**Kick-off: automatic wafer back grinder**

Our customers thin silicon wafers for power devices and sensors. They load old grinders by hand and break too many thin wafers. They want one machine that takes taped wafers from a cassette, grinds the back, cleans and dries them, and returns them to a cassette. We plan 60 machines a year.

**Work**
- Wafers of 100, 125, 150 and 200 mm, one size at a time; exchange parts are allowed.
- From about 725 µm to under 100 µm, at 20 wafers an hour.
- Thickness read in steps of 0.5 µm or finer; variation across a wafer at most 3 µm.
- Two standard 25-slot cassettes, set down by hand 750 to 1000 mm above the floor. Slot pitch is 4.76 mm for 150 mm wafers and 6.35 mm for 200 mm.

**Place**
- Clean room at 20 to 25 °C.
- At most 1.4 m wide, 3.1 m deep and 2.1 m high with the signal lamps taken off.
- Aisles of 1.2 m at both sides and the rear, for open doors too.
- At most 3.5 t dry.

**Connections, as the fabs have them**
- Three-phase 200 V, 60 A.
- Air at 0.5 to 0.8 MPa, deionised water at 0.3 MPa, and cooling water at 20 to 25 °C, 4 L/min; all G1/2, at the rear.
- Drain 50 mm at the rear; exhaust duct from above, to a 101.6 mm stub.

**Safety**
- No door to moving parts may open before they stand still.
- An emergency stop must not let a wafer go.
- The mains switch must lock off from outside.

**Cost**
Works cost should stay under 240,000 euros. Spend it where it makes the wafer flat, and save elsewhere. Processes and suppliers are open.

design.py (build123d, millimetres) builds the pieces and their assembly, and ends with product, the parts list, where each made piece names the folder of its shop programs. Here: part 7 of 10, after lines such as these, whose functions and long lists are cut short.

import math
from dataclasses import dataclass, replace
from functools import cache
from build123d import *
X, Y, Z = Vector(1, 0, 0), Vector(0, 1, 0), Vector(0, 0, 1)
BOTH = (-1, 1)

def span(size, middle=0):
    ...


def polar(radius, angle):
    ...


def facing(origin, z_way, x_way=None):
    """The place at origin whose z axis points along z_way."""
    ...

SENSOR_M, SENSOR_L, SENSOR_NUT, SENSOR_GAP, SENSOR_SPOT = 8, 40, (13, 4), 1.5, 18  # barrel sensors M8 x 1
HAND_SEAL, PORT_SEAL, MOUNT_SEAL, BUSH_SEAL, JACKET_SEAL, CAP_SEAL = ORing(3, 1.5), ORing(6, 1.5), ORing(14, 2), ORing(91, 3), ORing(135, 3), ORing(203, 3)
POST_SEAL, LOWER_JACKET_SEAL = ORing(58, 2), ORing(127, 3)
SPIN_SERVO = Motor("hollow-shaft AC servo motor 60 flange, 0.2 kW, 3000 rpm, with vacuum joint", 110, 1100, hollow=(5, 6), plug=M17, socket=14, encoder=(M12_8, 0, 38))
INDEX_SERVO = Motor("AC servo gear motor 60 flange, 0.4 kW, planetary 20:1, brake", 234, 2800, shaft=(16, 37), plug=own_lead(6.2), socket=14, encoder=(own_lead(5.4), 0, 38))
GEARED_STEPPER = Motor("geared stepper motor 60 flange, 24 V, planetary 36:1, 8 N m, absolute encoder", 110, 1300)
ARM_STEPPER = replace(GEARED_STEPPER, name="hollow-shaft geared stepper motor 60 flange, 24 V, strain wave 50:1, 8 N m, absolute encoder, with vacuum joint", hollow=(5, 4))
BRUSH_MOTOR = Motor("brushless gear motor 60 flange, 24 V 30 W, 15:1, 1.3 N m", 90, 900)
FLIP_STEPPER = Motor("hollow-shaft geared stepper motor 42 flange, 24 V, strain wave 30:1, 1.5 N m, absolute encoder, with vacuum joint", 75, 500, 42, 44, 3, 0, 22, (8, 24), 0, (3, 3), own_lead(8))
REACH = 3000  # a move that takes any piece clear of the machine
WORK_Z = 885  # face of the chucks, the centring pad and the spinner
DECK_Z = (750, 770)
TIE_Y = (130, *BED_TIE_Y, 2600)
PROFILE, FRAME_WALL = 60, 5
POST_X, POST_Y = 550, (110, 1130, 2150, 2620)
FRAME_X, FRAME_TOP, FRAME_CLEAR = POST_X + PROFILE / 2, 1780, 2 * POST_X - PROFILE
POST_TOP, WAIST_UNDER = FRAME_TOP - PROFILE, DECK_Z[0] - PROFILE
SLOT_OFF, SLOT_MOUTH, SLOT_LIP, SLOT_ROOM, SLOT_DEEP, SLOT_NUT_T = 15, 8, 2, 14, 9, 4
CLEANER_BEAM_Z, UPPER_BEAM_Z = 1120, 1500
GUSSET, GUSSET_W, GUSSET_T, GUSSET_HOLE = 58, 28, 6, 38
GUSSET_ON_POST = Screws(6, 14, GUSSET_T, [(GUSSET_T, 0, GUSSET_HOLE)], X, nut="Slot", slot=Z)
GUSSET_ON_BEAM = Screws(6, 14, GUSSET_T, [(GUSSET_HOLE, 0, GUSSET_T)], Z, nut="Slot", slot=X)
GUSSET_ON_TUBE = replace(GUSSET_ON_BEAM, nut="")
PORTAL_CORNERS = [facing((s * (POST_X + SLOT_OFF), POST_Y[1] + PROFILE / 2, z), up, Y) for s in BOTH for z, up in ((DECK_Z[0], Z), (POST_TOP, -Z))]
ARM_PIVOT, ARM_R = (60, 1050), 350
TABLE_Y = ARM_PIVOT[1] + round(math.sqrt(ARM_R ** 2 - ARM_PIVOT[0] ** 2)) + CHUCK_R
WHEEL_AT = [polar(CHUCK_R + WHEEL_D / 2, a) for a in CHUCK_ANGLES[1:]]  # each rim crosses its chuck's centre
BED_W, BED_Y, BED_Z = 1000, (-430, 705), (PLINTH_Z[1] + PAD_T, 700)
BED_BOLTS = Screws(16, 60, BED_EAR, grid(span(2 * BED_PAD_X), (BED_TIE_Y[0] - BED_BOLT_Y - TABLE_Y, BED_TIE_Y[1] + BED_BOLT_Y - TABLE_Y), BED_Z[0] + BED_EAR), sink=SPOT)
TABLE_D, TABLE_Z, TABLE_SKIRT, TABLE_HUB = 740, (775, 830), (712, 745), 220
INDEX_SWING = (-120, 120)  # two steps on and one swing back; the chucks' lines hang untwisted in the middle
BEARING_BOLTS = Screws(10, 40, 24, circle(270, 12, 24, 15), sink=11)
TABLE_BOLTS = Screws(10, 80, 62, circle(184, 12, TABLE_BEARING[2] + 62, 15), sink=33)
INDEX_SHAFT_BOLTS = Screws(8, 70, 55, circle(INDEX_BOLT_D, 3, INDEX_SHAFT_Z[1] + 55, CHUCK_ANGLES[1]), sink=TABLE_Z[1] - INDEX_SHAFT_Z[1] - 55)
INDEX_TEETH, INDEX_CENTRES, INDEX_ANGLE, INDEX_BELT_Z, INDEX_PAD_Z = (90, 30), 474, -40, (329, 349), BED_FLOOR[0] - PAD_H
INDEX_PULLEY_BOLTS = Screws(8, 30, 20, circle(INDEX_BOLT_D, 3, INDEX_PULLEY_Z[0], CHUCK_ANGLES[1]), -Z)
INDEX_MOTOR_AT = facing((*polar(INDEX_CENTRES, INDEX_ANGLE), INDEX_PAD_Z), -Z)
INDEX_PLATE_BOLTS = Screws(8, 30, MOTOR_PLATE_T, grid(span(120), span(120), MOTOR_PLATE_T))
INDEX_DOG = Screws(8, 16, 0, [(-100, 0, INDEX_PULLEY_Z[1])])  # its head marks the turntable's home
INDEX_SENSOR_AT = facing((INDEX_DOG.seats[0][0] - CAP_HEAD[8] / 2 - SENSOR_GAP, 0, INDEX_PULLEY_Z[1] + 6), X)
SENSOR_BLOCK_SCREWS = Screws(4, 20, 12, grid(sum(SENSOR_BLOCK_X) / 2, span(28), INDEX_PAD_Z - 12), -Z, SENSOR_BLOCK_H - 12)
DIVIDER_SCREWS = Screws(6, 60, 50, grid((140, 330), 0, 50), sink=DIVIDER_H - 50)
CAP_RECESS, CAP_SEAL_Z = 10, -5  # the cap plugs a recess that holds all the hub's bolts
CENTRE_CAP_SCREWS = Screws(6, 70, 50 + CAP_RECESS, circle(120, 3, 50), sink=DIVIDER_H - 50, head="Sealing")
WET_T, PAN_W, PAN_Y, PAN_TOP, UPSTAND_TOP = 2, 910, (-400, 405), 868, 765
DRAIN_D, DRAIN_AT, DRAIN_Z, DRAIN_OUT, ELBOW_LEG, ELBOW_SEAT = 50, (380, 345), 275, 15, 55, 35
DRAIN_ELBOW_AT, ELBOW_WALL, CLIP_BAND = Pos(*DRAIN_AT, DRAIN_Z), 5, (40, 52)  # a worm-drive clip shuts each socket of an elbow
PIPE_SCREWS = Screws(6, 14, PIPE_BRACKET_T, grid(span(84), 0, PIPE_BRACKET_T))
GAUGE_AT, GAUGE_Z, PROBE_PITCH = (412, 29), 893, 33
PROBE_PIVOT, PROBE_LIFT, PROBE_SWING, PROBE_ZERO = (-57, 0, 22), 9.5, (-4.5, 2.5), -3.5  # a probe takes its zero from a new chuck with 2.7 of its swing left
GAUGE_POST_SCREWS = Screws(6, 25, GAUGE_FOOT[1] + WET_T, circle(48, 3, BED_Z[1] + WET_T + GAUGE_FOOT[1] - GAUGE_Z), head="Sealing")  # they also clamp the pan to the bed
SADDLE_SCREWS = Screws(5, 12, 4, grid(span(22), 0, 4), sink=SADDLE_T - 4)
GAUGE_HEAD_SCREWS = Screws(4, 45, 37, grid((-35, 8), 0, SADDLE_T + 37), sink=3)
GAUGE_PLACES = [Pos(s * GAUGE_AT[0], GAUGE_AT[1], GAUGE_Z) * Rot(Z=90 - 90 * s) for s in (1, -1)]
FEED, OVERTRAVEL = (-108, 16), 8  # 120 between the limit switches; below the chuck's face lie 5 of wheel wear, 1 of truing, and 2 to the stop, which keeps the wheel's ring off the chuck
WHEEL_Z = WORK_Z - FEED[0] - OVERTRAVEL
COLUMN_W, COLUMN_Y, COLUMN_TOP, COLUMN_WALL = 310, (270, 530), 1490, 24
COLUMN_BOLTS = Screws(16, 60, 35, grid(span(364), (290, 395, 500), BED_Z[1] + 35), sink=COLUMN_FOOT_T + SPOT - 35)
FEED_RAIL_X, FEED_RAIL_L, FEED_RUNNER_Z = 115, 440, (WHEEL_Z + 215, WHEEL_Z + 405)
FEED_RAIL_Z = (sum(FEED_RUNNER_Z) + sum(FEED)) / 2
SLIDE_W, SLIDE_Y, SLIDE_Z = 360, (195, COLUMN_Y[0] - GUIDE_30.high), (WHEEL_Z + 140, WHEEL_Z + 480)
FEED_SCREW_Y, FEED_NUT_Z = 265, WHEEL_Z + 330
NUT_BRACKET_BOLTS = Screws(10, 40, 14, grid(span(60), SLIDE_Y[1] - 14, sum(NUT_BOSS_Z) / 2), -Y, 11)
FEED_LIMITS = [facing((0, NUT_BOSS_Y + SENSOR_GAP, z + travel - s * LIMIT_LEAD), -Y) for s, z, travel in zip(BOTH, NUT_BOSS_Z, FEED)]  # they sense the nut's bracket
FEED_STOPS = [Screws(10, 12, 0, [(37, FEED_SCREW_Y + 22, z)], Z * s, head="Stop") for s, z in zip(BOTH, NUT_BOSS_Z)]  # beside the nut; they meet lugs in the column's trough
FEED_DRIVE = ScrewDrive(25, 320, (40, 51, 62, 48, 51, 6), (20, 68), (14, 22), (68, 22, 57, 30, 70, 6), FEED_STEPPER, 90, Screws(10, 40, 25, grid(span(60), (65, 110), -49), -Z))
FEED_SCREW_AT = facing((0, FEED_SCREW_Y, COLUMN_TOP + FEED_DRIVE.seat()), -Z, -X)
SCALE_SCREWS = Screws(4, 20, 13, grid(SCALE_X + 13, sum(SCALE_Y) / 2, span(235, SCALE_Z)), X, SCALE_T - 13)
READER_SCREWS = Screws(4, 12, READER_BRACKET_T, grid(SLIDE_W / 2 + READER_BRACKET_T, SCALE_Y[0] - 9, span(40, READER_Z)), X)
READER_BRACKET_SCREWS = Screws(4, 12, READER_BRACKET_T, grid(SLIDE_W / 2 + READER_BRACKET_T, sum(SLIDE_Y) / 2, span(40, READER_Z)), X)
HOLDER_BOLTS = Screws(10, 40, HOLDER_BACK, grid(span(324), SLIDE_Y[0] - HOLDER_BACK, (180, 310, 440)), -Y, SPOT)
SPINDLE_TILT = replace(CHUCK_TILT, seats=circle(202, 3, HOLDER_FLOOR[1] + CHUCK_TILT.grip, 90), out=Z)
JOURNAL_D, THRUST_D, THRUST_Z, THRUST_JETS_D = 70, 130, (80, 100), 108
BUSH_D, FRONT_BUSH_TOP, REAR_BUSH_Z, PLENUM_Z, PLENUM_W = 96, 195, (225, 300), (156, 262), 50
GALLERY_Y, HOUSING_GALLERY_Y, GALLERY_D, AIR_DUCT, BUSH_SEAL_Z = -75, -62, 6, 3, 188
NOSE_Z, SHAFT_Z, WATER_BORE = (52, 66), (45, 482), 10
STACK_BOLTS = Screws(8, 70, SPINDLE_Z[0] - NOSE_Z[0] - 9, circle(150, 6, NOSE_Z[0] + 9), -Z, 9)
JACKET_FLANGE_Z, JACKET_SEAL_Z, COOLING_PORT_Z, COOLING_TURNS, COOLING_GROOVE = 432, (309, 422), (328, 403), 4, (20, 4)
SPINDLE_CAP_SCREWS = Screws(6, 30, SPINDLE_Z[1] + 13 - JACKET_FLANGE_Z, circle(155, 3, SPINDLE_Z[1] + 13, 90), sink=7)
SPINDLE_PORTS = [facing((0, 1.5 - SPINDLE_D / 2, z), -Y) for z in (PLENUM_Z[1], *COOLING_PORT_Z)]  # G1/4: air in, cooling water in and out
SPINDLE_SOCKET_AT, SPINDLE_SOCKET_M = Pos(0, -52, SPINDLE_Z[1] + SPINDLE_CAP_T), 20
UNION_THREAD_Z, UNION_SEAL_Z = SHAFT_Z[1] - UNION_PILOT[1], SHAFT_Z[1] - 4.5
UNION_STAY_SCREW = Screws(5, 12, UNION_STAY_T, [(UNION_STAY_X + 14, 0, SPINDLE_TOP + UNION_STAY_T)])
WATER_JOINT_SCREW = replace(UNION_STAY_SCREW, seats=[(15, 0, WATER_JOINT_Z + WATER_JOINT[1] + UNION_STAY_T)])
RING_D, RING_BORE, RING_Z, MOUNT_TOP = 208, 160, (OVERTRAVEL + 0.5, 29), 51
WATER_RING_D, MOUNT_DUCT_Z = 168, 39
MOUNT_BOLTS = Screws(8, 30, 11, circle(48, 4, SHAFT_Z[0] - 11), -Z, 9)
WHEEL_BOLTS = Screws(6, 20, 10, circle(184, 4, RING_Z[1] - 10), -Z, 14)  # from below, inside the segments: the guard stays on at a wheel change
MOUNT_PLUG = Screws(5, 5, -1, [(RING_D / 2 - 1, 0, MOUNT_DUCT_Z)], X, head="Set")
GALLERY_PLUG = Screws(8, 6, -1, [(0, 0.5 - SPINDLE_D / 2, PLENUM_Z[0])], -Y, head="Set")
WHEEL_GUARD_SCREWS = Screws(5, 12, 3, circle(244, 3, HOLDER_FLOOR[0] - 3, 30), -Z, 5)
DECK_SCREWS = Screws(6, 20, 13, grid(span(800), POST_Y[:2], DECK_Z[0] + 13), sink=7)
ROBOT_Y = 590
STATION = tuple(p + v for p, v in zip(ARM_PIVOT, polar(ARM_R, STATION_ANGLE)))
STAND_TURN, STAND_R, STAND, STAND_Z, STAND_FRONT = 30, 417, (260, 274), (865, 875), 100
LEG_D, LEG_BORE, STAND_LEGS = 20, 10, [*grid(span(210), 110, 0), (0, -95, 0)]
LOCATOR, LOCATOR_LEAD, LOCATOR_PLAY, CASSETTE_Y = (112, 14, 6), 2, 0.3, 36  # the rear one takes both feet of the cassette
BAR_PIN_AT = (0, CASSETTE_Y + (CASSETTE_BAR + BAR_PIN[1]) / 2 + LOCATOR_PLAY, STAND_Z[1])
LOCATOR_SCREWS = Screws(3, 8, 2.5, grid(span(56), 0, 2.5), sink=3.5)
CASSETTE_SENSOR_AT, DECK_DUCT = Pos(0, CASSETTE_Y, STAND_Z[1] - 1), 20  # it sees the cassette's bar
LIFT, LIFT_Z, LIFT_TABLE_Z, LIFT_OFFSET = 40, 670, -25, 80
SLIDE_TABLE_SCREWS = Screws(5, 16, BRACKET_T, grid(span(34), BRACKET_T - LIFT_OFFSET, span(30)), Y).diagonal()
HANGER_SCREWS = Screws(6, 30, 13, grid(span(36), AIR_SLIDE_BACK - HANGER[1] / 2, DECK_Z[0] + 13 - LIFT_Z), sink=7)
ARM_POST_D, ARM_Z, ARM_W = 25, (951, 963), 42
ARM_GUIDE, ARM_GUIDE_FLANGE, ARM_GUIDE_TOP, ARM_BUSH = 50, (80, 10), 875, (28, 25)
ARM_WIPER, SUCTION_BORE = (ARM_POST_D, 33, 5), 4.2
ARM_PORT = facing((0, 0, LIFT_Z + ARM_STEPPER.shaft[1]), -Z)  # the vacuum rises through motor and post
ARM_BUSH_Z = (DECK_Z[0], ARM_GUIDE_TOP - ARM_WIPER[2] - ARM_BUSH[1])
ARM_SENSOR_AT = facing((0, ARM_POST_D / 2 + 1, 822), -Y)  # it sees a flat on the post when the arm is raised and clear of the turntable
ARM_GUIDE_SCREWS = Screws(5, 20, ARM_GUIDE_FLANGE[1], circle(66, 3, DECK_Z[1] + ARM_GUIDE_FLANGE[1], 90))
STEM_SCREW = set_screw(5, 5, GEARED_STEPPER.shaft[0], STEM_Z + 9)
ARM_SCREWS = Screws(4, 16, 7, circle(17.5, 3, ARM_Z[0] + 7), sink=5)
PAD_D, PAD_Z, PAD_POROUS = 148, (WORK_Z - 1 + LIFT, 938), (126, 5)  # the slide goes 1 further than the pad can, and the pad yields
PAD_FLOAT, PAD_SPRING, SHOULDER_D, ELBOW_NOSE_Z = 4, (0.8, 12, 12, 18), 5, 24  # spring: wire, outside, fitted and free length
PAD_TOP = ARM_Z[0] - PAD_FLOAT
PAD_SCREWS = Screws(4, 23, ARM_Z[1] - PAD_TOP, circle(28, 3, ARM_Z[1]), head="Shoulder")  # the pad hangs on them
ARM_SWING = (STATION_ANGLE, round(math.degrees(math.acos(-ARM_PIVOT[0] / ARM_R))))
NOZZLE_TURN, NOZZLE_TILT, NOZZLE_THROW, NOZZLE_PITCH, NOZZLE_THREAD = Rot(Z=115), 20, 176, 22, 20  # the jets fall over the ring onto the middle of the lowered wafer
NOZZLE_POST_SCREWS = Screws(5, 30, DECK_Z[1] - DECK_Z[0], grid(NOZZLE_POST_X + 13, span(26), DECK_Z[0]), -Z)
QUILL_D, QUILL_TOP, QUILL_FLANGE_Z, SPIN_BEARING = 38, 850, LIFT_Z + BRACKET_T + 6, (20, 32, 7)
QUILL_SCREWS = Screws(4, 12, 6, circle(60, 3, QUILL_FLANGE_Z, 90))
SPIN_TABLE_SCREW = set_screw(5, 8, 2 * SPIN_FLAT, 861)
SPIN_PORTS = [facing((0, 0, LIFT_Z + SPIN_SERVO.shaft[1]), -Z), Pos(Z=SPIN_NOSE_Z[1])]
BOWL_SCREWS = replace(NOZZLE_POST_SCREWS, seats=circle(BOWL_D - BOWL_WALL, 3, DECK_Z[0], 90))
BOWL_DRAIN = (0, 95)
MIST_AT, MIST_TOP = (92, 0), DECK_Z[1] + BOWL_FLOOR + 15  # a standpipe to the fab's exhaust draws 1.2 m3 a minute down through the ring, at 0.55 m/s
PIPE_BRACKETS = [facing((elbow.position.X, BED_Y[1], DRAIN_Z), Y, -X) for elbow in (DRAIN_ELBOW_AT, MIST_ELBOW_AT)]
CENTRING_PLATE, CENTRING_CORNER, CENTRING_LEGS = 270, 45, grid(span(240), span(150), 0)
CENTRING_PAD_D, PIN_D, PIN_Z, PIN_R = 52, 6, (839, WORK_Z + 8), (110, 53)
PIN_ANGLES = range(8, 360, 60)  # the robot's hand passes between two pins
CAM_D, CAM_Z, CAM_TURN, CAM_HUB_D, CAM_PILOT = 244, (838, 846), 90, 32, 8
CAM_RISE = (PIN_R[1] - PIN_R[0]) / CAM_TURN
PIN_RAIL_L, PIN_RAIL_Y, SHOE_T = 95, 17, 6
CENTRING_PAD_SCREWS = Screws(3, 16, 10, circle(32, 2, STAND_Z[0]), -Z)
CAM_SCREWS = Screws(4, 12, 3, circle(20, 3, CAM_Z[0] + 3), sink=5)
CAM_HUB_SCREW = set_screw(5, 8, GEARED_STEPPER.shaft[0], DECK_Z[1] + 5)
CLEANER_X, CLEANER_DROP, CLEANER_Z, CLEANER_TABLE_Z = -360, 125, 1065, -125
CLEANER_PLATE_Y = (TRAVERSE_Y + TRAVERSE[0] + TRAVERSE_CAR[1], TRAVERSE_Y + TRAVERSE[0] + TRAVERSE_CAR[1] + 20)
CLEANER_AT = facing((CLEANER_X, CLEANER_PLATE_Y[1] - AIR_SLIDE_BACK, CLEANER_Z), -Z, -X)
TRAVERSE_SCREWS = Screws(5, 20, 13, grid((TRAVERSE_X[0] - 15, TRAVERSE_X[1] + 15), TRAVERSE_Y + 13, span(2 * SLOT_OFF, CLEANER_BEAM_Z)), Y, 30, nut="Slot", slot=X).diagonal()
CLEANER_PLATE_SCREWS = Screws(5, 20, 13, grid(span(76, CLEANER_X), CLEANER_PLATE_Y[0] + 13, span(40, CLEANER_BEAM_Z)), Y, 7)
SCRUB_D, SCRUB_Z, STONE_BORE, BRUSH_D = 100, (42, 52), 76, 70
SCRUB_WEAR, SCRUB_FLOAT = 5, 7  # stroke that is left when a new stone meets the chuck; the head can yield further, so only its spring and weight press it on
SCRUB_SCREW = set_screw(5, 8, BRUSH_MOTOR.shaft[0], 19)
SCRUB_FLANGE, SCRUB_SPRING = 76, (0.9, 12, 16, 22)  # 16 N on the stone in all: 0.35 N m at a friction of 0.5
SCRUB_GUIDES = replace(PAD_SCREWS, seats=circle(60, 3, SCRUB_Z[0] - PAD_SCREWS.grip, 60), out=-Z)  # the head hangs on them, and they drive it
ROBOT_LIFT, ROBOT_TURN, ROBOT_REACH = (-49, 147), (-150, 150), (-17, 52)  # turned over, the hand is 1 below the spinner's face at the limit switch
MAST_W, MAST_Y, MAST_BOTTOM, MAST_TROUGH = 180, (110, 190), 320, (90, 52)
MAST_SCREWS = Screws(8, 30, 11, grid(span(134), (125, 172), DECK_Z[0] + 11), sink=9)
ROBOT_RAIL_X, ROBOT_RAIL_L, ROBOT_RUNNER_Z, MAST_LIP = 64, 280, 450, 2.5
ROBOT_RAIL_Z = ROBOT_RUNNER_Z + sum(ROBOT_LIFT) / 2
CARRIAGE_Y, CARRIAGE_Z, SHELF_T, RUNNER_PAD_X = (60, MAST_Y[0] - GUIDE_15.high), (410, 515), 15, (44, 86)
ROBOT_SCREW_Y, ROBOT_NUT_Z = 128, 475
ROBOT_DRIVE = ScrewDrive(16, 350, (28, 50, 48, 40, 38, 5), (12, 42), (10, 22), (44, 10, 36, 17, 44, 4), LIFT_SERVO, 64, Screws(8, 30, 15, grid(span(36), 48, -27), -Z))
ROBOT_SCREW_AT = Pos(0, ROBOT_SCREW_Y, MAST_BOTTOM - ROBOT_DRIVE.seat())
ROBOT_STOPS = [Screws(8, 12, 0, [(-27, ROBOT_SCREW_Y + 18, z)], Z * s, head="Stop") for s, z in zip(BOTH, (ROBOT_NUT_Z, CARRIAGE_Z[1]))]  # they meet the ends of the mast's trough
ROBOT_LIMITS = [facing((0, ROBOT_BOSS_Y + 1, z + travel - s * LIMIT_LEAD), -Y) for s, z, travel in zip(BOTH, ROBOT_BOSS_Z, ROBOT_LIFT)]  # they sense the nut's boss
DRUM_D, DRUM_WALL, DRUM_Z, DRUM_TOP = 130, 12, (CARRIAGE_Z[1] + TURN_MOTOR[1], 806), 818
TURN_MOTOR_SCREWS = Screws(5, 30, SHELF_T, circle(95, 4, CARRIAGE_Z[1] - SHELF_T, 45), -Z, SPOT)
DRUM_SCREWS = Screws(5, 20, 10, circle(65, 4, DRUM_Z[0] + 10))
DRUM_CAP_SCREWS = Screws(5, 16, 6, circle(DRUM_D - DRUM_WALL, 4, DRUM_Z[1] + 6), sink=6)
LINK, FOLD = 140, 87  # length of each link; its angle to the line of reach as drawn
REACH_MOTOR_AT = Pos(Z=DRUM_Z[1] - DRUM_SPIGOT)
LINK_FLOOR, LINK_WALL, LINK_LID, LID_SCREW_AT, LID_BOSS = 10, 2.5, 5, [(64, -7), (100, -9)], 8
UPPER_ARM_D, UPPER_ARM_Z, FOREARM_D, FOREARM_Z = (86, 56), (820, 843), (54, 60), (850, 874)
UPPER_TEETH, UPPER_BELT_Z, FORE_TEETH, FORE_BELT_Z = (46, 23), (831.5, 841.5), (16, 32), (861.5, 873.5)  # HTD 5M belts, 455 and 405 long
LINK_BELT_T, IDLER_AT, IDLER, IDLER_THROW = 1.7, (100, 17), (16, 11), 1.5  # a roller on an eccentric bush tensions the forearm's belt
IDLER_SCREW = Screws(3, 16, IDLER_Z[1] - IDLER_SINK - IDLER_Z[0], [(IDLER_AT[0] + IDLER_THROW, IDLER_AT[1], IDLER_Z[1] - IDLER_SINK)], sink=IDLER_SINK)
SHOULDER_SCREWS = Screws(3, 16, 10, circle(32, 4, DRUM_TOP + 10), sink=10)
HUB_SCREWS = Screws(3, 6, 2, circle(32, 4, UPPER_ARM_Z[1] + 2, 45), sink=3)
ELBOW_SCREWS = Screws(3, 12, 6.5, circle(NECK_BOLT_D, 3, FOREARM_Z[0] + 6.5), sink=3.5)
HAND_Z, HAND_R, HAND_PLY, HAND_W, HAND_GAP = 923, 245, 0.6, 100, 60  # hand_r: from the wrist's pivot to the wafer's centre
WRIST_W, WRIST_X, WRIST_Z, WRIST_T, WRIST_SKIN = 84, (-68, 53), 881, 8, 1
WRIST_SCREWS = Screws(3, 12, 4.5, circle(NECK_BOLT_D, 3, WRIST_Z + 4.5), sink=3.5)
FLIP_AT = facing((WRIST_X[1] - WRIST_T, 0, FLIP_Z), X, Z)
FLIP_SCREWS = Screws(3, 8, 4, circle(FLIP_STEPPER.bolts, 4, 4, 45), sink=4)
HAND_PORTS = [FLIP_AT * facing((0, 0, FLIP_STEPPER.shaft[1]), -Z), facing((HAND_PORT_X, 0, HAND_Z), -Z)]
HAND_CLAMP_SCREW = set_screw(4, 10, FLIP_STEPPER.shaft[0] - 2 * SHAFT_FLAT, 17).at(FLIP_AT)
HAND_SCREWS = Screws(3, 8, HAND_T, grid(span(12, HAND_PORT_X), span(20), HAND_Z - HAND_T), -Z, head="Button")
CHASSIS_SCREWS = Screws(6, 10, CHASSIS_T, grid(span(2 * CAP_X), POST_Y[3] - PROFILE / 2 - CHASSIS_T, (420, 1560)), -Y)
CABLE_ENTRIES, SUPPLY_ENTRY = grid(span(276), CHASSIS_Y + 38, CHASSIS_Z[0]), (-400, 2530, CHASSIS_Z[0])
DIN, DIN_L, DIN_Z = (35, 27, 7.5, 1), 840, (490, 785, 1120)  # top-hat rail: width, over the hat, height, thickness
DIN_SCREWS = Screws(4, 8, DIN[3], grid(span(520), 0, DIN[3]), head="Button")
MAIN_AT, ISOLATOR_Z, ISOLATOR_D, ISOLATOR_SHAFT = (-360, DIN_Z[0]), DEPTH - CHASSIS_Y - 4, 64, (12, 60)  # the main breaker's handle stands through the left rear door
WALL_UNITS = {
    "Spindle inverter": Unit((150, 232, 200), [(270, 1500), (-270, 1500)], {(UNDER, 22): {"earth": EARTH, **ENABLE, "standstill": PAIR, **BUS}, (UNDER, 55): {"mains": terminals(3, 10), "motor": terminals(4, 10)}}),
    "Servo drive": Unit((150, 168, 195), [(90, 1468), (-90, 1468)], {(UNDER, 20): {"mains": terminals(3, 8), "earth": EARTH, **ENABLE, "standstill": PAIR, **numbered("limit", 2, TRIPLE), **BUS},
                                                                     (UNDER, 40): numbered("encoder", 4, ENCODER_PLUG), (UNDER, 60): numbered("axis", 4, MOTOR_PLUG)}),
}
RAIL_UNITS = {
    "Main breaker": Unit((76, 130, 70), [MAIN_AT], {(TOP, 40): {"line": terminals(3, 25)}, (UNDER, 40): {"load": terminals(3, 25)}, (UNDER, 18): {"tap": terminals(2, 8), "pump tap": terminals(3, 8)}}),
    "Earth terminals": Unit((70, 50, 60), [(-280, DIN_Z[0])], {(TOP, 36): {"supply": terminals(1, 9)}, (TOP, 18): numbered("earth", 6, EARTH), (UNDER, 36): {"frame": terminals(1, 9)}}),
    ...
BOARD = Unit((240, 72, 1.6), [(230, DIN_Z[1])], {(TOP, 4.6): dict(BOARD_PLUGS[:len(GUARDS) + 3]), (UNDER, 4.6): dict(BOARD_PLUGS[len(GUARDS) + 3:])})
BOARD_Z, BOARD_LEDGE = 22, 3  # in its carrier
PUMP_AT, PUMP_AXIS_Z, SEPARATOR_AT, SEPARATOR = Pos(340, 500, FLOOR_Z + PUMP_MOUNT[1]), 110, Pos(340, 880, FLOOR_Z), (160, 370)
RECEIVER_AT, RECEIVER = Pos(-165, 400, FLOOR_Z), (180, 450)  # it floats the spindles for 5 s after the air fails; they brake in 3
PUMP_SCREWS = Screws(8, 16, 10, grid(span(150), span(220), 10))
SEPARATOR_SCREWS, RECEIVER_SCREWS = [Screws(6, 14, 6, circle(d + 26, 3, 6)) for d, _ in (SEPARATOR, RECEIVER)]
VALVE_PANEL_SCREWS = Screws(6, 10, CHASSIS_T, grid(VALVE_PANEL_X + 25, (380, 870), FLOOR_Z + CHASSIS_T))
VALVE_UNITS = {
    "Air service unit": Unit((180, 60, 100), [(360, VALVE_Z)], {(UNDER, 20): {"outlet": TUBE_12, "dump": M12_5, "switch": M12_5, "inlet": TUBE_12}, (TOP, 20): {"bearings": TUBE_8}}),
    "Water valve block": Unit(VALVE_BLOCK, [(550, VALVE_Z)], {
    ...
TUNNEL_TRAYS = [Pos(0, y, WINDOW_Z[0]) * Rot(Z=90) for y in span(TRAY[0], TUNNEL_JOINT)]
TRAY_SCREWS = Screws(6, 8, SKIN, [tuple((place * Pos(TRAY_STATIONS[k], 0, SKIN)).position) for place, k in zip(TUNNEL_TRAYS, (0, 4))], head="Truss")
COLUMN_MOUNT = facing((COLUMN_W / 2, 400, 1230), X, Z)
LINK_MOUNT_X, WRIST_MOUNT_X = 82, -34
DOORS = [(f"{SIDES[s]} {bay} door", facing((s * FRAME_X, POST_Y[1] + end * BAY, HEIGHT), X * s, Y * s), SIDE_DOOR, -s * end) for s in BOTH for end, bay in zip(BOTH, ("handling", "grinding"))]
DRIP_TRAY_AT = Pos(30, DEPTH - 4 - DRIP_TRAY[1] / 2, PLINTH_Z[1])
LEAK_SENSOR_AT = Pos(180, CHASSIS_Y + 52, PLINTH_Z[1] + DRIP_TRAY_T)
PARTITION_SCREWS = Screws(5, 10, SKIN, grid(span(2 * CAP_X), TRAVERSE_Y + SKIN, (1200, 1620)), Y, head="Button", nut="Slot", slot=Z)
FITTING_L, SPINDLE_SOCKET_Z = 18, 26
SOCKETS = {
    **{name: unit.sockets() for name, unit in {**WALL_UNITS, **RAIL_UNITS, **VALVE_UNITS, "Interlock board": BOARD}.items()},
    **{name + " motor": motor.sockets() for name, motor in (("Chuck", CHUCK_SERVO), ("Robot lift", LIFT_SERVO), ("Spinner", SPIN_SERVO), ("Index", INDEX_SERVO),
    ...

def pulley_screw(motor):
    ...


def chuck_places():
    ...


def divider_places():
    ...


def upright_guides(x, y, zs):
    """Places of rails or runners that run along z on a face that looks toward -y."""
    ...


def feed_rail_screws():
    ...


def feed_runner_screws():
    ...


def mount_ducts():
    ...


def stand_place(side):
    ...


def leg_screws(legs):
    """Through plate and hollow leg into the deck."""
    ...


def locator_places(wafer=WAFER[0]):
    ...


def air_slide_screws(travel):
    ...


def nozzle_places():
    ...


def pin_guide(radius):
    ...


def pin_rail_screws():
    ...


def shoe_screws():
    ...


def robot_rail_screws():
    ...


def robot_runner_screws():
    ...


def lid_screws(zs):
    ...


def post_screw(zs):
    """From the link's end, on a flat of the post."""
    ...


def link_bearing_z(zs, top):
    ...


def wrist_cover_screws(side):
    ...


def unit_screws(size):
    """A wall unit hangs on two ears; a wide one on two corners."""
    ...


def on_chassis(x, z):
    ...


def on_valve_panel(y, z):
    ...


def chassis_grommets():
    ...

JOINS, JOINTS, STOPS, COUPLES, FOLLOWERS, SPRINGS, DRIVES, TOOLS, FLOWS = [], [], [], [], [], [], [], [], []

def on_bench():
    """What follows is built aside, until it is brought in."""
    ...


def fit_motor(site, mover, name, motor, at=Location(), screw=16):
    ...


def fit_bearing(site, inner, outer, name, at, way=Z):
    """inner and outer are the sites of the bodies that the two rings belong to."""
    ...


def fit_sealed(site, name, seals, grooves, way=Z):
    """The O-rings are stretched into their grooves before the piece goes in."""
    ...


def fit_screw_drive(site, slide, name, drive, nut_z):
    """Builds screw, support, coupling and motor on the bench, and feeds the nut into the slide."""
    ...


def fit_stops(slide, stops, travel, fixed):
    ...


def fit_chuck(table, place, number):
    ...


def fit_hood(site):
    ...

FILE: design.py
def fit_gauges(site):
    for station, place in zip(("rough", "fine"), GAUGE_PLACES):
        site.fix("Gauge saddle", SADDLE_SCREWS, place)
        for target, finger, y in zip(("rim", "wafer"), ("Gauge probe", station.title() + " wafer probe"), span(PROBE_PITCH)):
            head = site.moved(Pos(Y=y) * place)
            probe = head.joint(f"{station} {target} probe", "hinge", PROBE_PIVOT, Y, PROBE_SWING)
            probe.driven(head.unit("Gauge head", probe, finger), 0.2, 0.3, 20)
            head.screw(GAUGE_HEAD_SCREWS)


def fit_elbow(site, name, tail, way):
    """It goes on with both its clips."""
    on_bench()
    elbow = site.put("Drain elbow", join=(tail, "press"))
    for leg in (Z, Y):
        site.put("Hose clip", facing((0, 0, 0), leg), leg, join=(elbow, "clamp"))
    site.bring(name + " elbow", way)
    return elbow


def fit_pipe(site, name, elbow, bracket):
    """It is pushed from the rear through the bed into its elbow."""
    on_bench()
    pipe = site_of(elbow).put(name, facing((0, 0, 0), Y), join=(elbow, "press"))
    site.put("Pipe bracket", bracket, Y, join=(pipe, "weld"))
    site.bring(name.lower(), Y)
    site.screw(PIPE_SCREWS.at(bracket))


def fit_grinding_base(site):
    site = site.moved(Pos(Y=TABLE_Y))
    table = site.joint("turntable", "hinge", (0, 0, BED_Z[1]), Z, INDEX_SWING)
    rotor = site.joint("index motor", "hinge", INDEX_MOTOR_AT.position)
    on_bench()
    site.put("Bed")
    on_bench()
    site.put("Index motor plate", INDEX_MOTOR_AT)
    table.driven(fit_motor(site, rotor, "Index motor", INDEX_SERVO, INDEX_MOTOR_AT), 70, 160, 90, True)
    small = rotor.fix("Index motor pulley", pulley_screw(INDEX_SERVO), INDEX_MOTOR_AT)
    site.bring("index drive", -Z)
    site.screw(INDEX_PLATE_BOLTS.at(INDEX_MOTOR_AT))
    site.fix("Sensor block", SENSOR_BLOCK_SCREWS, way=-Z)
    site.put("Index sensor", INDEX_SENSOR_AT, [X * -SENSOR_L, Z * -REACH])
    site.bring("bed", [Z * 20, Y * 40, Z * REACH])
    for s in BOTH:
        site.screw(BED_BOLTS.toward(Y * s), side=Y * s * 150)
    on_bench()
    pan = site.put("Pan")
    for name, s, y in zip(("Pan front", "Pan end"), BOTH, (PAN_Y[0], PAN_Y[1] - WET_T)):
        site.put(name, Pos(Y=y), Y * s, join=(pan, "weld"))
    site.put("Pan upstand", join=(pan, "weld"))
    tail = site.put("Drain tail", Pos(DRAIN_AT), -Z, join=(pan, "weld"))
    site.bring("pan")
    for place in GAUGE_PLACES:
        site.put("Post seal", POST_SEAL.in_face(place * facing((0, 0, BED_Z[1] + WET_T - GAUGE_Z), -Z)))
        site.fix("Gauge post", GAUGE_POST_SCREWS, place)
    fit_pipe(site, "Drain pipe", fit_elbow(site.moved(DRAIN_ELBOW_AT), "drain", tail, [Z * -22, Y * 75, Z * 22, X * REACH]), PIPE_BRACKETS[0])
    fit_bearing(site, table, site, "Table bearing", Pos(Z=BED_Z[1]))
    site.screw(BEARING_BOLTS.at(Pos(Z=BED_Z[1])))
    on_bench()
    table.put("Turntable")
    table.put("Hub plug", join=(table.fix("Index shaft", INDEX_SHAFT_BOLTS, way=-Z), "press"))
    for number, place in enumerate(chuck_places(), 1):
        fit_chuck(table, place, number)
    site.bring("turntable")
    table.screw(TABLE_BOLTS.at(Pos(Z=BED_Z[1])))
    on_bench()
    large = table.fix("Index pulley", INDEX_DOG)
    table.bring("index pulley", [Z * -40, X * -REACH])
    table.screw(INDEX_PULLEY_BOLTS)
    rotor.follows(table, small, large, belt=site.put("Index belt", Rot(Z=INDEX_ANGLE), in_place="threaded"))
    hub = table.moved(Pos(Z=TABLE_Z[1]))
    fit_sealed(hub, "Centre cap", ["Cap seal"], [CAP_SEAL_Z])
    hub.screw(CENTRE_CAP_SCREWS)
    for place in divider_places():
        table.fix("Divider", DIVIDER_SCREWS, place)
    fit_gauges(site)
    fit_hood(site)


def fit_spindle(site, station):
    rotor = site.joint(station + " spindle", "hinge", (0, 0, PLENUM_Z[0]))
    on_bench()
    housing = site.put("Spindle housing")
    site.screw(GALLERY_PLUG)
    site.put("Rear air bearing", join=(housing, "glue"))  # epoxy on both lands, cured on a mandrel in line with the front bush
    fit_sealed(site, "Front air bearing", ["Bush seal"], [BUSH_SEAL_Z], -Z)
    shaft = rotor.put("Spindle shaft", way=-Z)
    site.put("Thrust spacer", way=-Z)
    site.put("Thrust plate", way=-Z)
    site.fix("Nose cover", STACK_BOLTS, way=-Z)
    jacket = fit_sealed(site, "Cooling jacket", ["Lower jacket seal", "Jacket seal"], JACKET_SEAL_Z)
    motor = site.unit("Spindle stator", rotor, "Spindle rotor")
    JOINS.extend([[motor[0], jacket, "press"], [motor[1], shaft, "press"]])  # shrunk
    rotor.driven(motor, 10, 15, 42000)
    cap = site.fix("Spindle cap", SPINDLE_CAP_SCREWS)
    wire_stator(station, motor[0], cap, site.put("Spindle socket", SPINDLE_SOCKET_AT))
    site.put("Spindle fitting", SPINDLE_PORTS, -Y)
    on_bench()
    site.unit("Water joint", rotor, "Water joint rotor")
    rotor.put("Mount seal", Pos(Z=UNION_SEAL_Z), in_place="opened")
    site.bring(station + " water joint")
    site.fix("Union stay", UNION_STAY_SCREW)
    site.screw(WATER_JOINT_SCREW)
    site.put("Tilt bush", SPINDLE_TILT.places(SPINDLE_TILT.grip), -Z)
    site.bring(rotor.body)
    site.screw(SPINDLE_TILT)
    rotor.put("Mount seal", MOUNT_SEAL.in_face(Pos(Z=SHAFT_Z[0])), -Z)
    JOINS.append([rotor.fix("Wheel mount", MOUNT_BOLTS, way=-Z), shaft, "press"])
    rotor.screw(*[MOUNT_PLUG.at(turn) for turn in mount_ducts()])
    ring, _ = rotor.unit(station.title() + " wheel", rotor, station.title() + " wheel rim", way=-Z)
    rotor.screw(WHEEL_BOLTS)
    TOOLS.append({"on": ring, "at": site.point((0, 0, 0)), "payload_kg": 0})
    if station == "rough":  # the fine spindle is the same
        air, feed, back = [(port * Pos(Z=FITTING_L - 2)).position for port in SPINDLE_PORTS]
        site.flow("air", 8, air, (0, GALLERY_Y, THRUST_Z[0]), AIR_DUCT)
        site.flow("water", 3, feed, back, COOLING_GROOVE[1])
        site.flow("water", 3, SOCKETS["Water joint"]["hose"].inside(), (*polar(WATER_RING_D / 2, 45), RING_Z[1] + 3), 4)


def fit_feed_axes(machine):
    for station, (x, y) in zip(("rough", "fine"), WHEEL_AT):
        site = machine.moved(Pos(x, TABLE_Y + y))
        slide = site.joint(station + " feed", "slide", (0, SLIDE_Y[1], FEED_RAIL_Z), Z, FEED)
        column = site.fix("Column", COLUMN_BOLTS)
        site.put("Tie mount", COLUMN_MOUNT, X, 20, (column, "glue"))
        site.put("Feed limit switch", FEED_LIMITS, -Y, 100)
        site.put("Feed rail", upright_guides(FEED_RAIL_X, COLUMN_Y[0], FEED_RAIL_Z), -Y, 100)
        site.screw(feed_rail_screws())
        slide.put("Feed runner", upright_guides(FEED_RAIL_X, COLUMN_Y[0], FEED_RUNNER_Z))
        on_bench()
        slide.put("Feed slide")
        slide.fix("Nut bracket", NUT_BRACKET_BOLTS, way=Y)
        motor = fit_screw_drive(site.moved(FEED_SCREW_AT), slide, "Feed", FEED_DRIVE, FEED_SCREW_AT.position.Z - FEED_NUT_Z)
        slide.driven(motor, 2800, 4500, 50, True)
        fit_stops(slide, FEED_STOPS, FEED, column)
        slide.bring(station + " slide", [Z * 2, Y * -100, Z * REACH])
        slide.screw(feed_runner_screws())
        site.screw(FEED_DRIVE.foot.at(FEED_SCREW_AT))
        site.unit("Linear scale", slide, "Scale reader")
        site.screw(SCALE_SCREWS)
        slide.fix("Reader bracket", READER_BRACKET_SCREWS)
        slide.screw(READER_SCREWS)
        head = slide.moved(Pos(Z=WHEEL_Z))
        on_bench()
        head.put("Spindle holder")
        fit_spindle(head, station)
        head.fix("Wheel guard", WHEEL_GUARD_SCREWS, way=-Z)
        head.bring(station + " head")
        head.screw(HOLDER_BOLTS)

def fit_utilities(site):
    site.put("Pump mount", PUMP_SCREWS.at(PUMP_AT).places(PUMP_SCREWS.grip))
    site.fix("Vacuum pump", PUMP_SCREWS, PUMP_AT)
    site.fix("Air receiver", RECEIVER_SCREWS, RECEIVER_AT)
    site.fix("Separator", SEPARATOR_SCREWS, SEPARATOR_AT)
    site.fix("Valve panel", VALVE_PANEL_SCREWS)
    for name, unit in VALVE_UNITS.items():
        site.fix(name, unit_screws(unit.size), on_valve_panel(*unit.places[0]))
    site.put("Leak sensor", LEAK_SENSOR_AT, join=(site.put("Drip tray", DRIP_TRAY_AT, Y, join=(f"Plinth tie-{len(TIE_Y)}", "glue")), "glue"))
    for place in TUNNEL_TRAYS:
        site.put("Floor tray", place, Y)
    site.screw(TRAY_SCREWS)


def fit_electrics(site):
    on_bench()
    chassis = site.put("Chassis")
    floor = site.put("Chassis floor", way=-Z, join=(chassis, "weld"))
    site.put("Cable entry", [Pos(p) for p in CABLE_ENTRIES], travel=20, join=(floor, "snap"))
    site.put("Supply grommet", Pos(SUPPLY_ENTRY), travel=20, join=(floor, "snap"))
    site.put("Chassis grommet", chassis_grommets(), Y, 20, (chassis, "snap"))
    site.put("Wire duct", way=Y, join=(chassis, "glue"))
    for name, unit in WALL_UNITS.items():
        for place in unit.places:
            site.fix(name, unit_screws(unit.size), on_chassis(*place))
    rails = {z: site.fix("Top-hat rail", DIN_SCREWS, on_chassis(0, z)) for z in DIN_Z}
    for name, unit in {**RAIL_UNITS, "Board carrier": BOARD}.items():
        if name != "Main breaker":
            site.put(name, [on_chassis(*place) for place in unit.places], Y, join=(rails[unit.places[0][1]], "snap"))
    site.put("Interlock board", on_chassis(*BOARD.places[0]) * Pos(Z=BOARD_Z), Y, join=("Board carrier-1", "snap"))
    wire_chassis()
    site.bring("electrics", [Y * -PROFILE, X * REACH])
    for s in BOTH:
        site.screw(CHASSIS_SCREWS.toward(X * s), side=X * s * 200)
    main = site.moved(on_chassis(*MAIN_AT))  # its handle would not pass the rear post
    breaker, _ = main.unit("Main breaker", main.joint("isolator", "hinge", (0, 0, ISOLATOR_Z), Z, (0, 90), holds_by=["Main breaker-1", "Isolator handle-1"]), "Isolator handle")
    JOINS.append([breaker, rails[MAIN_AT[1]], "snap"])
    wire_main_breaker()


def fit_link_pulley(link, mover, name, zs, top):
    """Gives the pulley and the inner rings of its bearings."""
    on_bench()
    pulley = mover.put(name)
    rings = [fit_bearing(mover, link, mover, "Link bearing", Pos(Z=z), Z * s) for s, z in zip(BOTH, link_bearing_z(zs, top))]
    JOINS.extend([outer, pulley, "press"] for _, outer in rings)
    mover.bring(name.lower())
    return pulley, [inner for inner, _ in rings]


def fit_link_post(link, name, body, zs, rings):
    post = link.put(name, Pos(X=LINK), join=(body, "press"))
    link.screw(post_screw(zs), room=20)
    JOINS.extend([ring, post, "glue"] for ring in rings)  # retaining compound
    return post


def fit_robot_arm(turn):
    """Two belts keep the hand on a straight line through the robot's axis."""
    upper = turn.moved(Rot(Z=-90 - FOLD)).joint("robot reach", "hinge", (0, 0, UPPER_ARM_Z[0]), Z, ROBOT_REACH)
    fore = upper.moved(Pos(X=LINK) * Rot(Z=2 * FOLD)).joint("robot elbow", "hinge", (0, 0, UPPER_ARM_Z[1]), Z, sorted(-2 * angle for angle in ROBOT_REACH))
    wrist = fore.moved(Pos(X=LINK) * Rot(Z=-FOLD)).joint("robot wrist", "hinge", (0, 0, FOREARM_Z[1]), Z, ROBOT_REACH)
    hand = wrist.joint("hand flip", "hinge", FLIP_AT.position, X, (0, 180))
    on_bench()
    turn.put("Drum cap")
    motor = fit_motor(turn, upper, "Geared stepper", GEARED_STEPPER, REACH_MOTOR_AT)
    upper.driven(motor, 8, 12, 120)
    turn.put("Tie mount", REACH_MOTOR_AT * facing((-GEARED_STEPPER.square / 2, 0, -98), -X, Z), -X, join=(motor[0], "glue"))
    turn.bring("reach drive")
    turn.screw(DRUM_CAP_SCREWS)
    inner, outer = fit_bearing(turn, turn, upper, "Shoulder bearing", Pos(Z=UPPER_ARM_Z[0]))
    upper_arm = upper.put("Upper arm", join=(outer, "press"))
    upper.put("Tie mount", Pos(LINK_MOUNT_X, 0, UPPER_ARM_Z[0] + LINK_FLOOR), join=(upper_arm, "glue"))
    shoulder = turn.fix("Shoulder pulley", SHOULDER_SCREWS)
    JOINS.append([inner, shoulder, "press"])
    replace(turn, body=upper.body).put("Shoulder hub", join=(motor[1], "glue"))  # retaining compound
    elbow, elbow_rings = fit_link_pulley(upper, fore, "Elbow pulley", UPPER_ARM_Z, FOREARM_Z[0])
    fore.follows(upper, elbow, shoulder, ratio=-UPPER_TEETH[0] / UPPER_TEETH[1], planet=True, belt=upper.put("Upper arm belt", in_place="threaded"))
    upper.fix("Upper arm lid", lid_screws(UPPER_ARM_Z))
    upper.screw(HUB_SCREWS)
    on_bench()
    forearm = fore.put("Forearm")
    fore.put("Tie mount", Pos(LINK_MOUNT_X, 0, FOREARM_Z[0] + LINK_FLOOR), join=(forearm, "glue"))
    pulley, rings = fit_link_pulley(fore, wrist, "Wrist pulley", FOREARM_Z, WRIST_Z)
    fit_link_post(fore, "Wrist post", forearm, FOREARM_Z, rings)
    fore.bring("forearm")
    fore.screw(ELBOW_SCREWS)
    post = fit_link_post(upper, "Elbow post", upper_arm, UPPER_ARM_Z, elbow_rings)
    wrist.follows(fore, pulley, post, ratio=-FORE_TEETH[0] / FORE_TEETH[1], planet=True, belt=fore.put("Forearm belt", in_place="threaded"))
    fore.unit("Idler bush", fore.joint("belt idler", "hinge", (*IDLER_AT, FORE_BELT_Z[0])), "Idler roller")
    fore.screw(IDLER_SCREW)
    fore.fix("Forearm lid", lid_screws(FOREARM_Z))
    wrist.put("Tie mount", Pos(WRIST_MOUNT_X, 0, WRIST_Z + WRIST_T), join=(wrist.fix("Wrist body", WRIST_SCREWS), "glue"))
    hand.driven(wrist.unit("Flip motor", hand, "Flip motor shaft", FLIP_AT, [X * -(FLIP_STEPPER.shaft[1] + 0.5), Z * REACH]), 1.5, 2, 180)
    wrist.screw(FLIP_SCREWS.at(FLIP_AT))
    wrist.put("Wrist cover")
    wrist.screw(*map(wrist_cover_screws, BOTH))
    on_bench()
    hand.put("Hand clamp")
    for way, port in zip((-X, -Z), HAND_PORTS):
        hand.put("Hand seal", HAND_SEAL.in_face(port), way)
    blade = hand.put("Robot hand", way=-Z)
    core = hand.put("Hand core", way=-Z, join=(blade, "glue"))  # epoxy film
    hand.put("Hand back", way=-Z, join=(core, "glue"))
    hand.screw(HAND_SCREWS)
    hand.bring("hand", X)
    hand.screw(HAND_CLAMP_SCREW)
    TOOLS.append({"on": blade, "at": hand.point((HAND_R, 0, HAND_Z)), "payload_kg": 0.06})


def fit_robot(site):
    lift = site.joint("robot lift", "slide", (0, CARRIAGE_Y[1], ROBOT_RAIL_Z), Z, ROBOT_LIFT)
    turn = lift.joint("robot turn", "hinge", (0, 0, DRUM_Z[0]), Z, ROBOT_TURN)
    on_bench()
    mast = site.put("Robot mast")
    site.put("Robot limit switch", ROBOT_LIMITS, Y)
    site.put("Robot rail", upright_guides(ROBOT_RAIL_X, MAST_Y[0], ROBOT_RAIL_Z), -Y)
    site.screw(robot_rail_screws())
    lift.put("Robot runner", upright_guides(ROBOT_RAIL_X, MAST_Y[0], ROBOT_RUNNER_Z))
    on_bench()
    lift.put("Robot carriage")
    lift.driven(fit_screw_drive(site.moved(ROBOT_SCREW_AT), lift, "Robot lift", ROBOT_DRIVE, ROBOT_NUT_Z - ROBOT_SCREW_AT.position.Z), 1400, 4200, 200, True)
    fit_stops(lift, ROBOT_STOPS, ROBOT_LIFT, mast)
    lift.bring("robot carriage", -Y)
    lift.screw(robot_runner_screws())
    site.screw(ROBOT_DRIVE.foot.at(ROBOT_SCREW_AT))
    turn.driven(lift.unit("Turn motor", turn, "Turn motor rotor"), 3, 9, 180)
    lift.screw(TURN_MOTOR_SCREWS)
    turn.put("Robot drum")
    turn.screw(DRUM_SCREWS, room=REACH)
    site.bring("robot column", -Z)
    site.screw(MAST_SCREWS)
    fit_robot_arm(turn)


def fit_air_lift(site, name, prefix, travel, table_z, motor_name, motor, limits=None, fit_shaft=None, **more):
    """An air slide that carries a motor; gives the site of what the motor turns, and the motor."""
    slide = site.moved(Pos(Z=table_z))
    up = site.way(Z)[2]
    lift = site.joint(name + " lift", "slide", (0, -LIFT_OFFSET, table_z), Z * up, (travel * up, 0), **more)
    pair = slide.unit(prefix + " slide", lift, prefix + " slide table", way=Y, travel=60)
    slide.screw(air_slide_screws(travel))
    STOPS.extend({"joint": lift.body, "at": at, "between": pair} for at in (travel * up, 0))
    lift.driven(pair, 155, 155, 150, True)  # bore 20 at 0.5 MPa; the lock grips the rod when the air is off
    rotor = lift.joint(name, "hinge", limits=limits)
    if fit_shaft:
        on_bench()
    lift.put(prefix + " bracket", way=-Z)
    if fit_shaft:
        fit_shaft(lift, rotor)
        lift.bring(name + " shaft", -Z)
    lift.screw(SLIDE_TABLE_SCREWS.at(Pos(Z=table_z)))
    return rotor, fit_motor(lift, rotor, motor_name, motor)


def fit_swing_arm(site, side):
    site = site.moved(Pos(side * ARM_PIVOT[0], ARM_PIVOT[1]))
    guide = site.fix("Arm guide", ARM_GUIDE_SCREWS)
    site.put("Arm bush", Pos(Z=ARM_BUSH_Z[0]), -Z, join=(guide, "press"))
    site.put("Arm bush", Pos(Z=ARM_BUSH_Z[1]), join=(guide, "press"))
    site.put("Arm wiper", Pos(Z=ARM_GUIDE_TOP - ARM_WIPER[2]), join=(guide, "press"))
    site.put("Arm sensor", ARM_SENSOR_AT, Y)
    site.fix("Hanger", HANGER_SCREWS, Pos(Z=LIFT_Z), -Z)
    name, stations = "load arm" if side > 0 else "unload arm", [side * a for a in ARM_SWING]  # it sinks only at a station
    arm, motor = fit_air_lift(site.moved(Pos(Z=LIFT_Z)), name, "Lift", -LIFT, LIFT_TABLE_Z, "Arm motor", ARM_STEPPER, sorted(stations), after={name: stations[0]})
    arm.driven(motor, 8, 12, 120)
    arm = arm.moved(Pos(Z=-LIFT_Z))
    arm.put("Port seal", PORT_SEAL.in_face(ARM_PORT))
    arm.fix("Arm post", STEM_SCREW)
    arm = arm.moved(Rot(Z=90 - 90 * side))
    floating = arm.moved(Pos(X=ARM_R)).joint(name + " pad", "slide", (0, 0, ARM_Z[0]), Z, (0, PAD_FLOAT))
    on_bench()
    holder = floating.put("Arm pad")
    plate = floating.put("Suction plate", Pos(Z=PAD_Z[0]) * Rot(X=180), -Z, join=(holder, "glue"))
    spring = arm.put("Pad spring", Pos(ARM_R, 0, PAD_TOP))
    bar = arm.put("Swing arm")
    guides = floating.screw(PAD_SCREWS)
    arm.bring(name)
    arm.screw(ARM_SCREWS)
    STOPS.extend({"joint": floating.body, "at": at, "between": [piece, bar]} for at, piece in ((0, guides[0]), (PAD_FLOAT, holder)))
    SPRINGS.append({"copy": spring, "from": [floating.body, floating.point((0, 0, PAD_TOP))], "to": [name, floating.point((0, 0, PAD_TOP + PAD_SPRING[2]))]})
    FOLLOWERS.append({"joint": floating.body, "between": [plate, "Centring pad-1" if side > 0 else "Suction plate-1"], "toward": -1})
    elbows = floating.put("Pad elbow", Pos(Z=PAD_TOP)), arm.put("Pad elbow", Pos(Z=ARM_Z[0]) * Rot(Z=180))
    if side > 0:  # the other arm is the same
        arm.flow("air", 1, ARM_STEPPER.sockets()["vacuum"].inside() + Z * LIFT_Z, (Pos(Z=ARM_Z[0]) * Rot(Z=180) * Pos(SOCKETS["Pad elbow"]["hose"].inside())).position, 2)
    harness(name.capitalize() + " pad", hose(*[end(elbow, "hose") for elbow in elbows]))
    TOOLS.append({"on": plate, "at": arm.point((ARM_R, 0, PAD_Z[0])), "payload_kg": 0.06})


def fit_spinner_shaft(lift, rotor):
    lift, rotor = (site.moved(Pos(Z=-LIFT_Z)) for site in (lift, rotor))
    quill = lift.fix("Spinner quill", QUILL_SCREWS)
    stem = rotor.put("Spinner stem")
    inner, outer = fit_bearing(lift, rotor, lift, "Spinner bearing", Pos(Z=QUILL_TOP - SPIN_BEARING[2]))
    JOINS.extend([[inner, stem, "press"], [outer, quill, "press"]])
    for way, port in zip(BOTH, SPIN_PORTS):
        rotor.put("Port seal", PORT_SEAL.in_face(port), Z * way)


def fit_spinner(site):
    site.fix("Hanger", HANGER_SCREWS, Pos(Z=LIFT_Z), -Z)
    bowl = site.fix("Spinner bowl", BOWL_SCREWS)
    fit_elbow(site.moved(Pos(*MIST_AT, DRAIN_Z)), "mist", site.put("Mist tail", Pos(MIST_AT), -Z, join=(bowl, "glue")), -Z)
    site.put("Bowl fitting", facing((*BOWL_DRAIN, DECK_Z[1]), -Z), -Z)
    site.put("Nozzle post", NOZZLE_TURN)
    site.screw(NOZZLE_POST_SCREWS.at(NOZZLE_TURN))
    for place in nozzle_places():  # rinsing water, drying air
        site.moved(NOZZLE_TURN * place).put("Spinner nozzle", travel=30)
    rotor, motor = fit_air_lift(site.moved(Pos(Z=LIFT_Z)), "spinner", "Lift", -LIFT, LIFT_TABLE_Z, "Spinner motor", SPIN_SERVO, fit_shaft=fit_spinner_shaft)
    rotor.driven(motor, 0.64, 1.9, 18000)
    rotor = rotor.moved(Pos(Z=-LIFT_Z))
    rotor.screw(STEM_SCREW, room=20, side=Y * 400)
    table = rotor.put("Spinner table")
    rotor.screw(SPIN_TABLE_SCREW, room=60, side=Z * REACH)
    plate = rotor.put("Suction plate", Pos(Z=WORK_Z), join=(table, "glue"))
    site.flow("air", 1, SPIN_SERVO.sockets()["vacuum"].inside() + Z * LIFT_Z, (0, 0, WORK_Z - PAD_POROUS[1] - 3), 4)  # its suction way, as the wafer is blown free
    site.put("Bowl ring", join=(bowl, "rests"))
    TOOLS.append({"on": plate, "at": site.point((0, 0, WORK_Z)), "payload_kg": 0.06})


def fit_centring_table(site):
    cam = site.joint("centring cam", "hinge", (0, 0, DECK_Z[0]), Z, (0, CAM_TURN))
    cam.driven(fit_motor(site, cam, "Geared stepper", GEARED_STEPPER, Pos(Z=DECK_Z[0])), 8, 12, 120)
    cam.fix("Cam hub", CAM_HUB_SCREW)
    slots = cam.fix("Centring cam", CAM_SCREWS)
    site.put("Leg", [Pos(p) for p in CENTRING_LEGS])
    on_bench()
    plate = site.put("Centring plate")
    site.fix("Centring pad", CENTRING_PAD_SCREWS)
    for number, angle in enumerate(PIN_ANGLES, 1):
        ray = site.moved(Rot(Z=angle))
        slide = ray.joint(f"centring pin {number}", "slide", (PIN_R[0], PIN_RAIL_Y, STAND_Z[0]), X, (PIN_R[1] - PIN_R[0], 0))
        ray.fix("Pin rail", pin_rail_screws(), pin_guide(sum(PIN_R) / 2))
        slide.put("Pin runner", pin_guide(PIN_R[0]), X)
        shoe = slide.fix("Pin shoe", shoe_screws(), Pos(X=PIN_R[0]), -Z)
        pin = slide.put("Centring pin", Pos(X=PIN_R[0]), -Z, join=(shoe, "press"))
        slide.follows(cam, pin, slots, ratio=CAM_RISE)
        STOPS.extend({"joint": slide.body, "at": at, "between": [pin, plate]} for at in (PIN_R[1] - PIN_R[0], 0))
    site.bring("centring top")
    site.screw(leg_screws(CENTRING_LEGS))


def fit_deck(site):
    on_bench()
    site.put("Deck")
    fit_centring_table(site.moved(Pos(STATION)))
    fit_spinner(site.moved(Pos(-STATION[0], STATION[1])))
    for side in (1, -1):
        fit_swing_arm(site, side)
    fit_robot(site.moved(Pos(Y=ROBOT_Y)))
    site.bring("deck", [Z * 680, Y * -REACH])
    site.screw(DECK_SCREWS, room=300)
    fit_pipe(site.moved(Pos(Y=TABLE_Y)), "Mist pipe", "Drain elbow-2", PIPE_BRACKETS[1])
    for side, name in zip(BOTH, ("Left stand", "Right stand")):
        stand = site.moved(stand_place(side))
        stand.put("Leg", [Pos(p) for p in STAND_LEGS], travel=400)
        on_bench()
        plate = stand.put(name)
        stand.put("Bar pin", Pos(BAR_PIN_AT))
        stand.put("Cassette sensor", CASSETTE_SENSOR_AT, -Z)
        site.bring(name.lower(), [Z * SENSOR_L, Y * -REACH])
        stand.screw(leg_screws(STAND_LEGS))
        for place in locator_places():
            stand.fix("Locator", LOCATOR_SCREWS, place)
    stand.put("Cassette", Pos(0, CASSETTE_Y, STAND_Z[1]), join=(plate, "rests"))


def fit_gusset(site, place, on_beam):
    site = site.moved(place)
    for screws in (GUSSET_ON_POST, on_beam):
        if screws.nut:
            site.nuts(screws)
    site.put("Gusset", way=(X + Z).normalized(), travel=60)
    site.screw(GUSSET_ON_POST, on_beam, room=GUSSET)


def fit_portal(site):
    for s in BOTH:
        site.put("Portal post", Pos(s * POST_X, POST_Y[1], (DECK_Z[0] + POST_TOP) / 2), X * s)
    for place in PORTAL_CORNERS:
        fit_gusset(site, place, GUSSET_ON_TUBE)
    for z, gusset_sides in ((CLEANER_BEAM_Z, [1]), (UPPER_BEAM_Z, BOTH)):
        site.put("Portal beam", facing((0, POST_Y[1], z), X))
        for s in BOTH:
            for up in gusset_sides:
                fit_gusset(site, facing((s * FRAME_CLEAR / 2, POST_Y[1] - SLOT_OFF, z + up * PROFILE / 2), Z * up, X * -s), GUSSET_ON_BEAM)
    site.fix("Partition", PARTITION_SCREWS, way=[Z * -70, Y * 80, X * REACH])


def fit_cleaner(site):
    carriage = site.joint("cleaner traverse", "slide", (CLEANER_X, CLEANER_PLATE_Y[0], CLEANER_BEAM_Z), X, (0, -CLEANER_X))
    site.nuts(TRAVERSE_SCREWS)
    pair = site.unit("Traverse cylinder", carriage, "Traverse carriage", way=[Y * 60, Z * 200])
    site.screw(TRAVERSE_SCREWS)
    STOPS.extend({"joint": carriage.body, "at": at, "between": pair} for at in (0, -CLEANER_X))
    carriage.driven(pair, 155, 155, 300)  # bore 20 at 0.5 MPa
    carriage.fix("Cleaner plate", CLEANER_PLATE_SCREWS)
    rotor, motor = fit_air_lift(carriage.moved(CLEANER_AT), "cleaner", "Cleaner", CLEANER_DROP, CLEANER_TABLE_Z, "Cleaner motor", BRUSH_MOTOR)
    rotor.driven(motor, 1.3, 2, 1200)
    floating, seat = rotor.joint("scrub head", "slide", (0, 0, SCRUB_Z[0]), -Z, (0, SCRUB_FLOAT)), BRUSH_MOTOR.shaft[1]
    on_bench()
    head = floating.put("Scrub head")
    _, stone = [floating.put(name, join=(head, "glue")) for name in ("Scrub brush", "Oilstone")]
    spring = rotor.put("Scrub spring", Pos(Z=seat), -Z)
    hub = rotor.put("Scrub hub", way=-Z)
    guides = floating.screw(SCRUB_GUIDES)
    rotor.bring(floating.body, [Z * 22, X * -300])
    rotor.screw(SCRUB_SCREW)
    STOPS.extend({"joint": floating.body, "at": at, "between": [piece, hub]} for at, piece in ((0, guides[0]), (SCRUB_FLOAT, head)))
    SPRINGS.append({"copy": spring, "from": [rotor.body, rotor.point((0, 0, seat))], "to": [floating.body, rotor.point((0, 0, seat + SCRUB_SPRING[2]))]})
    FOLLOWERS.append({"joint": floating.body, "between": [stone, "Porous disc-2"], "toward": -1})
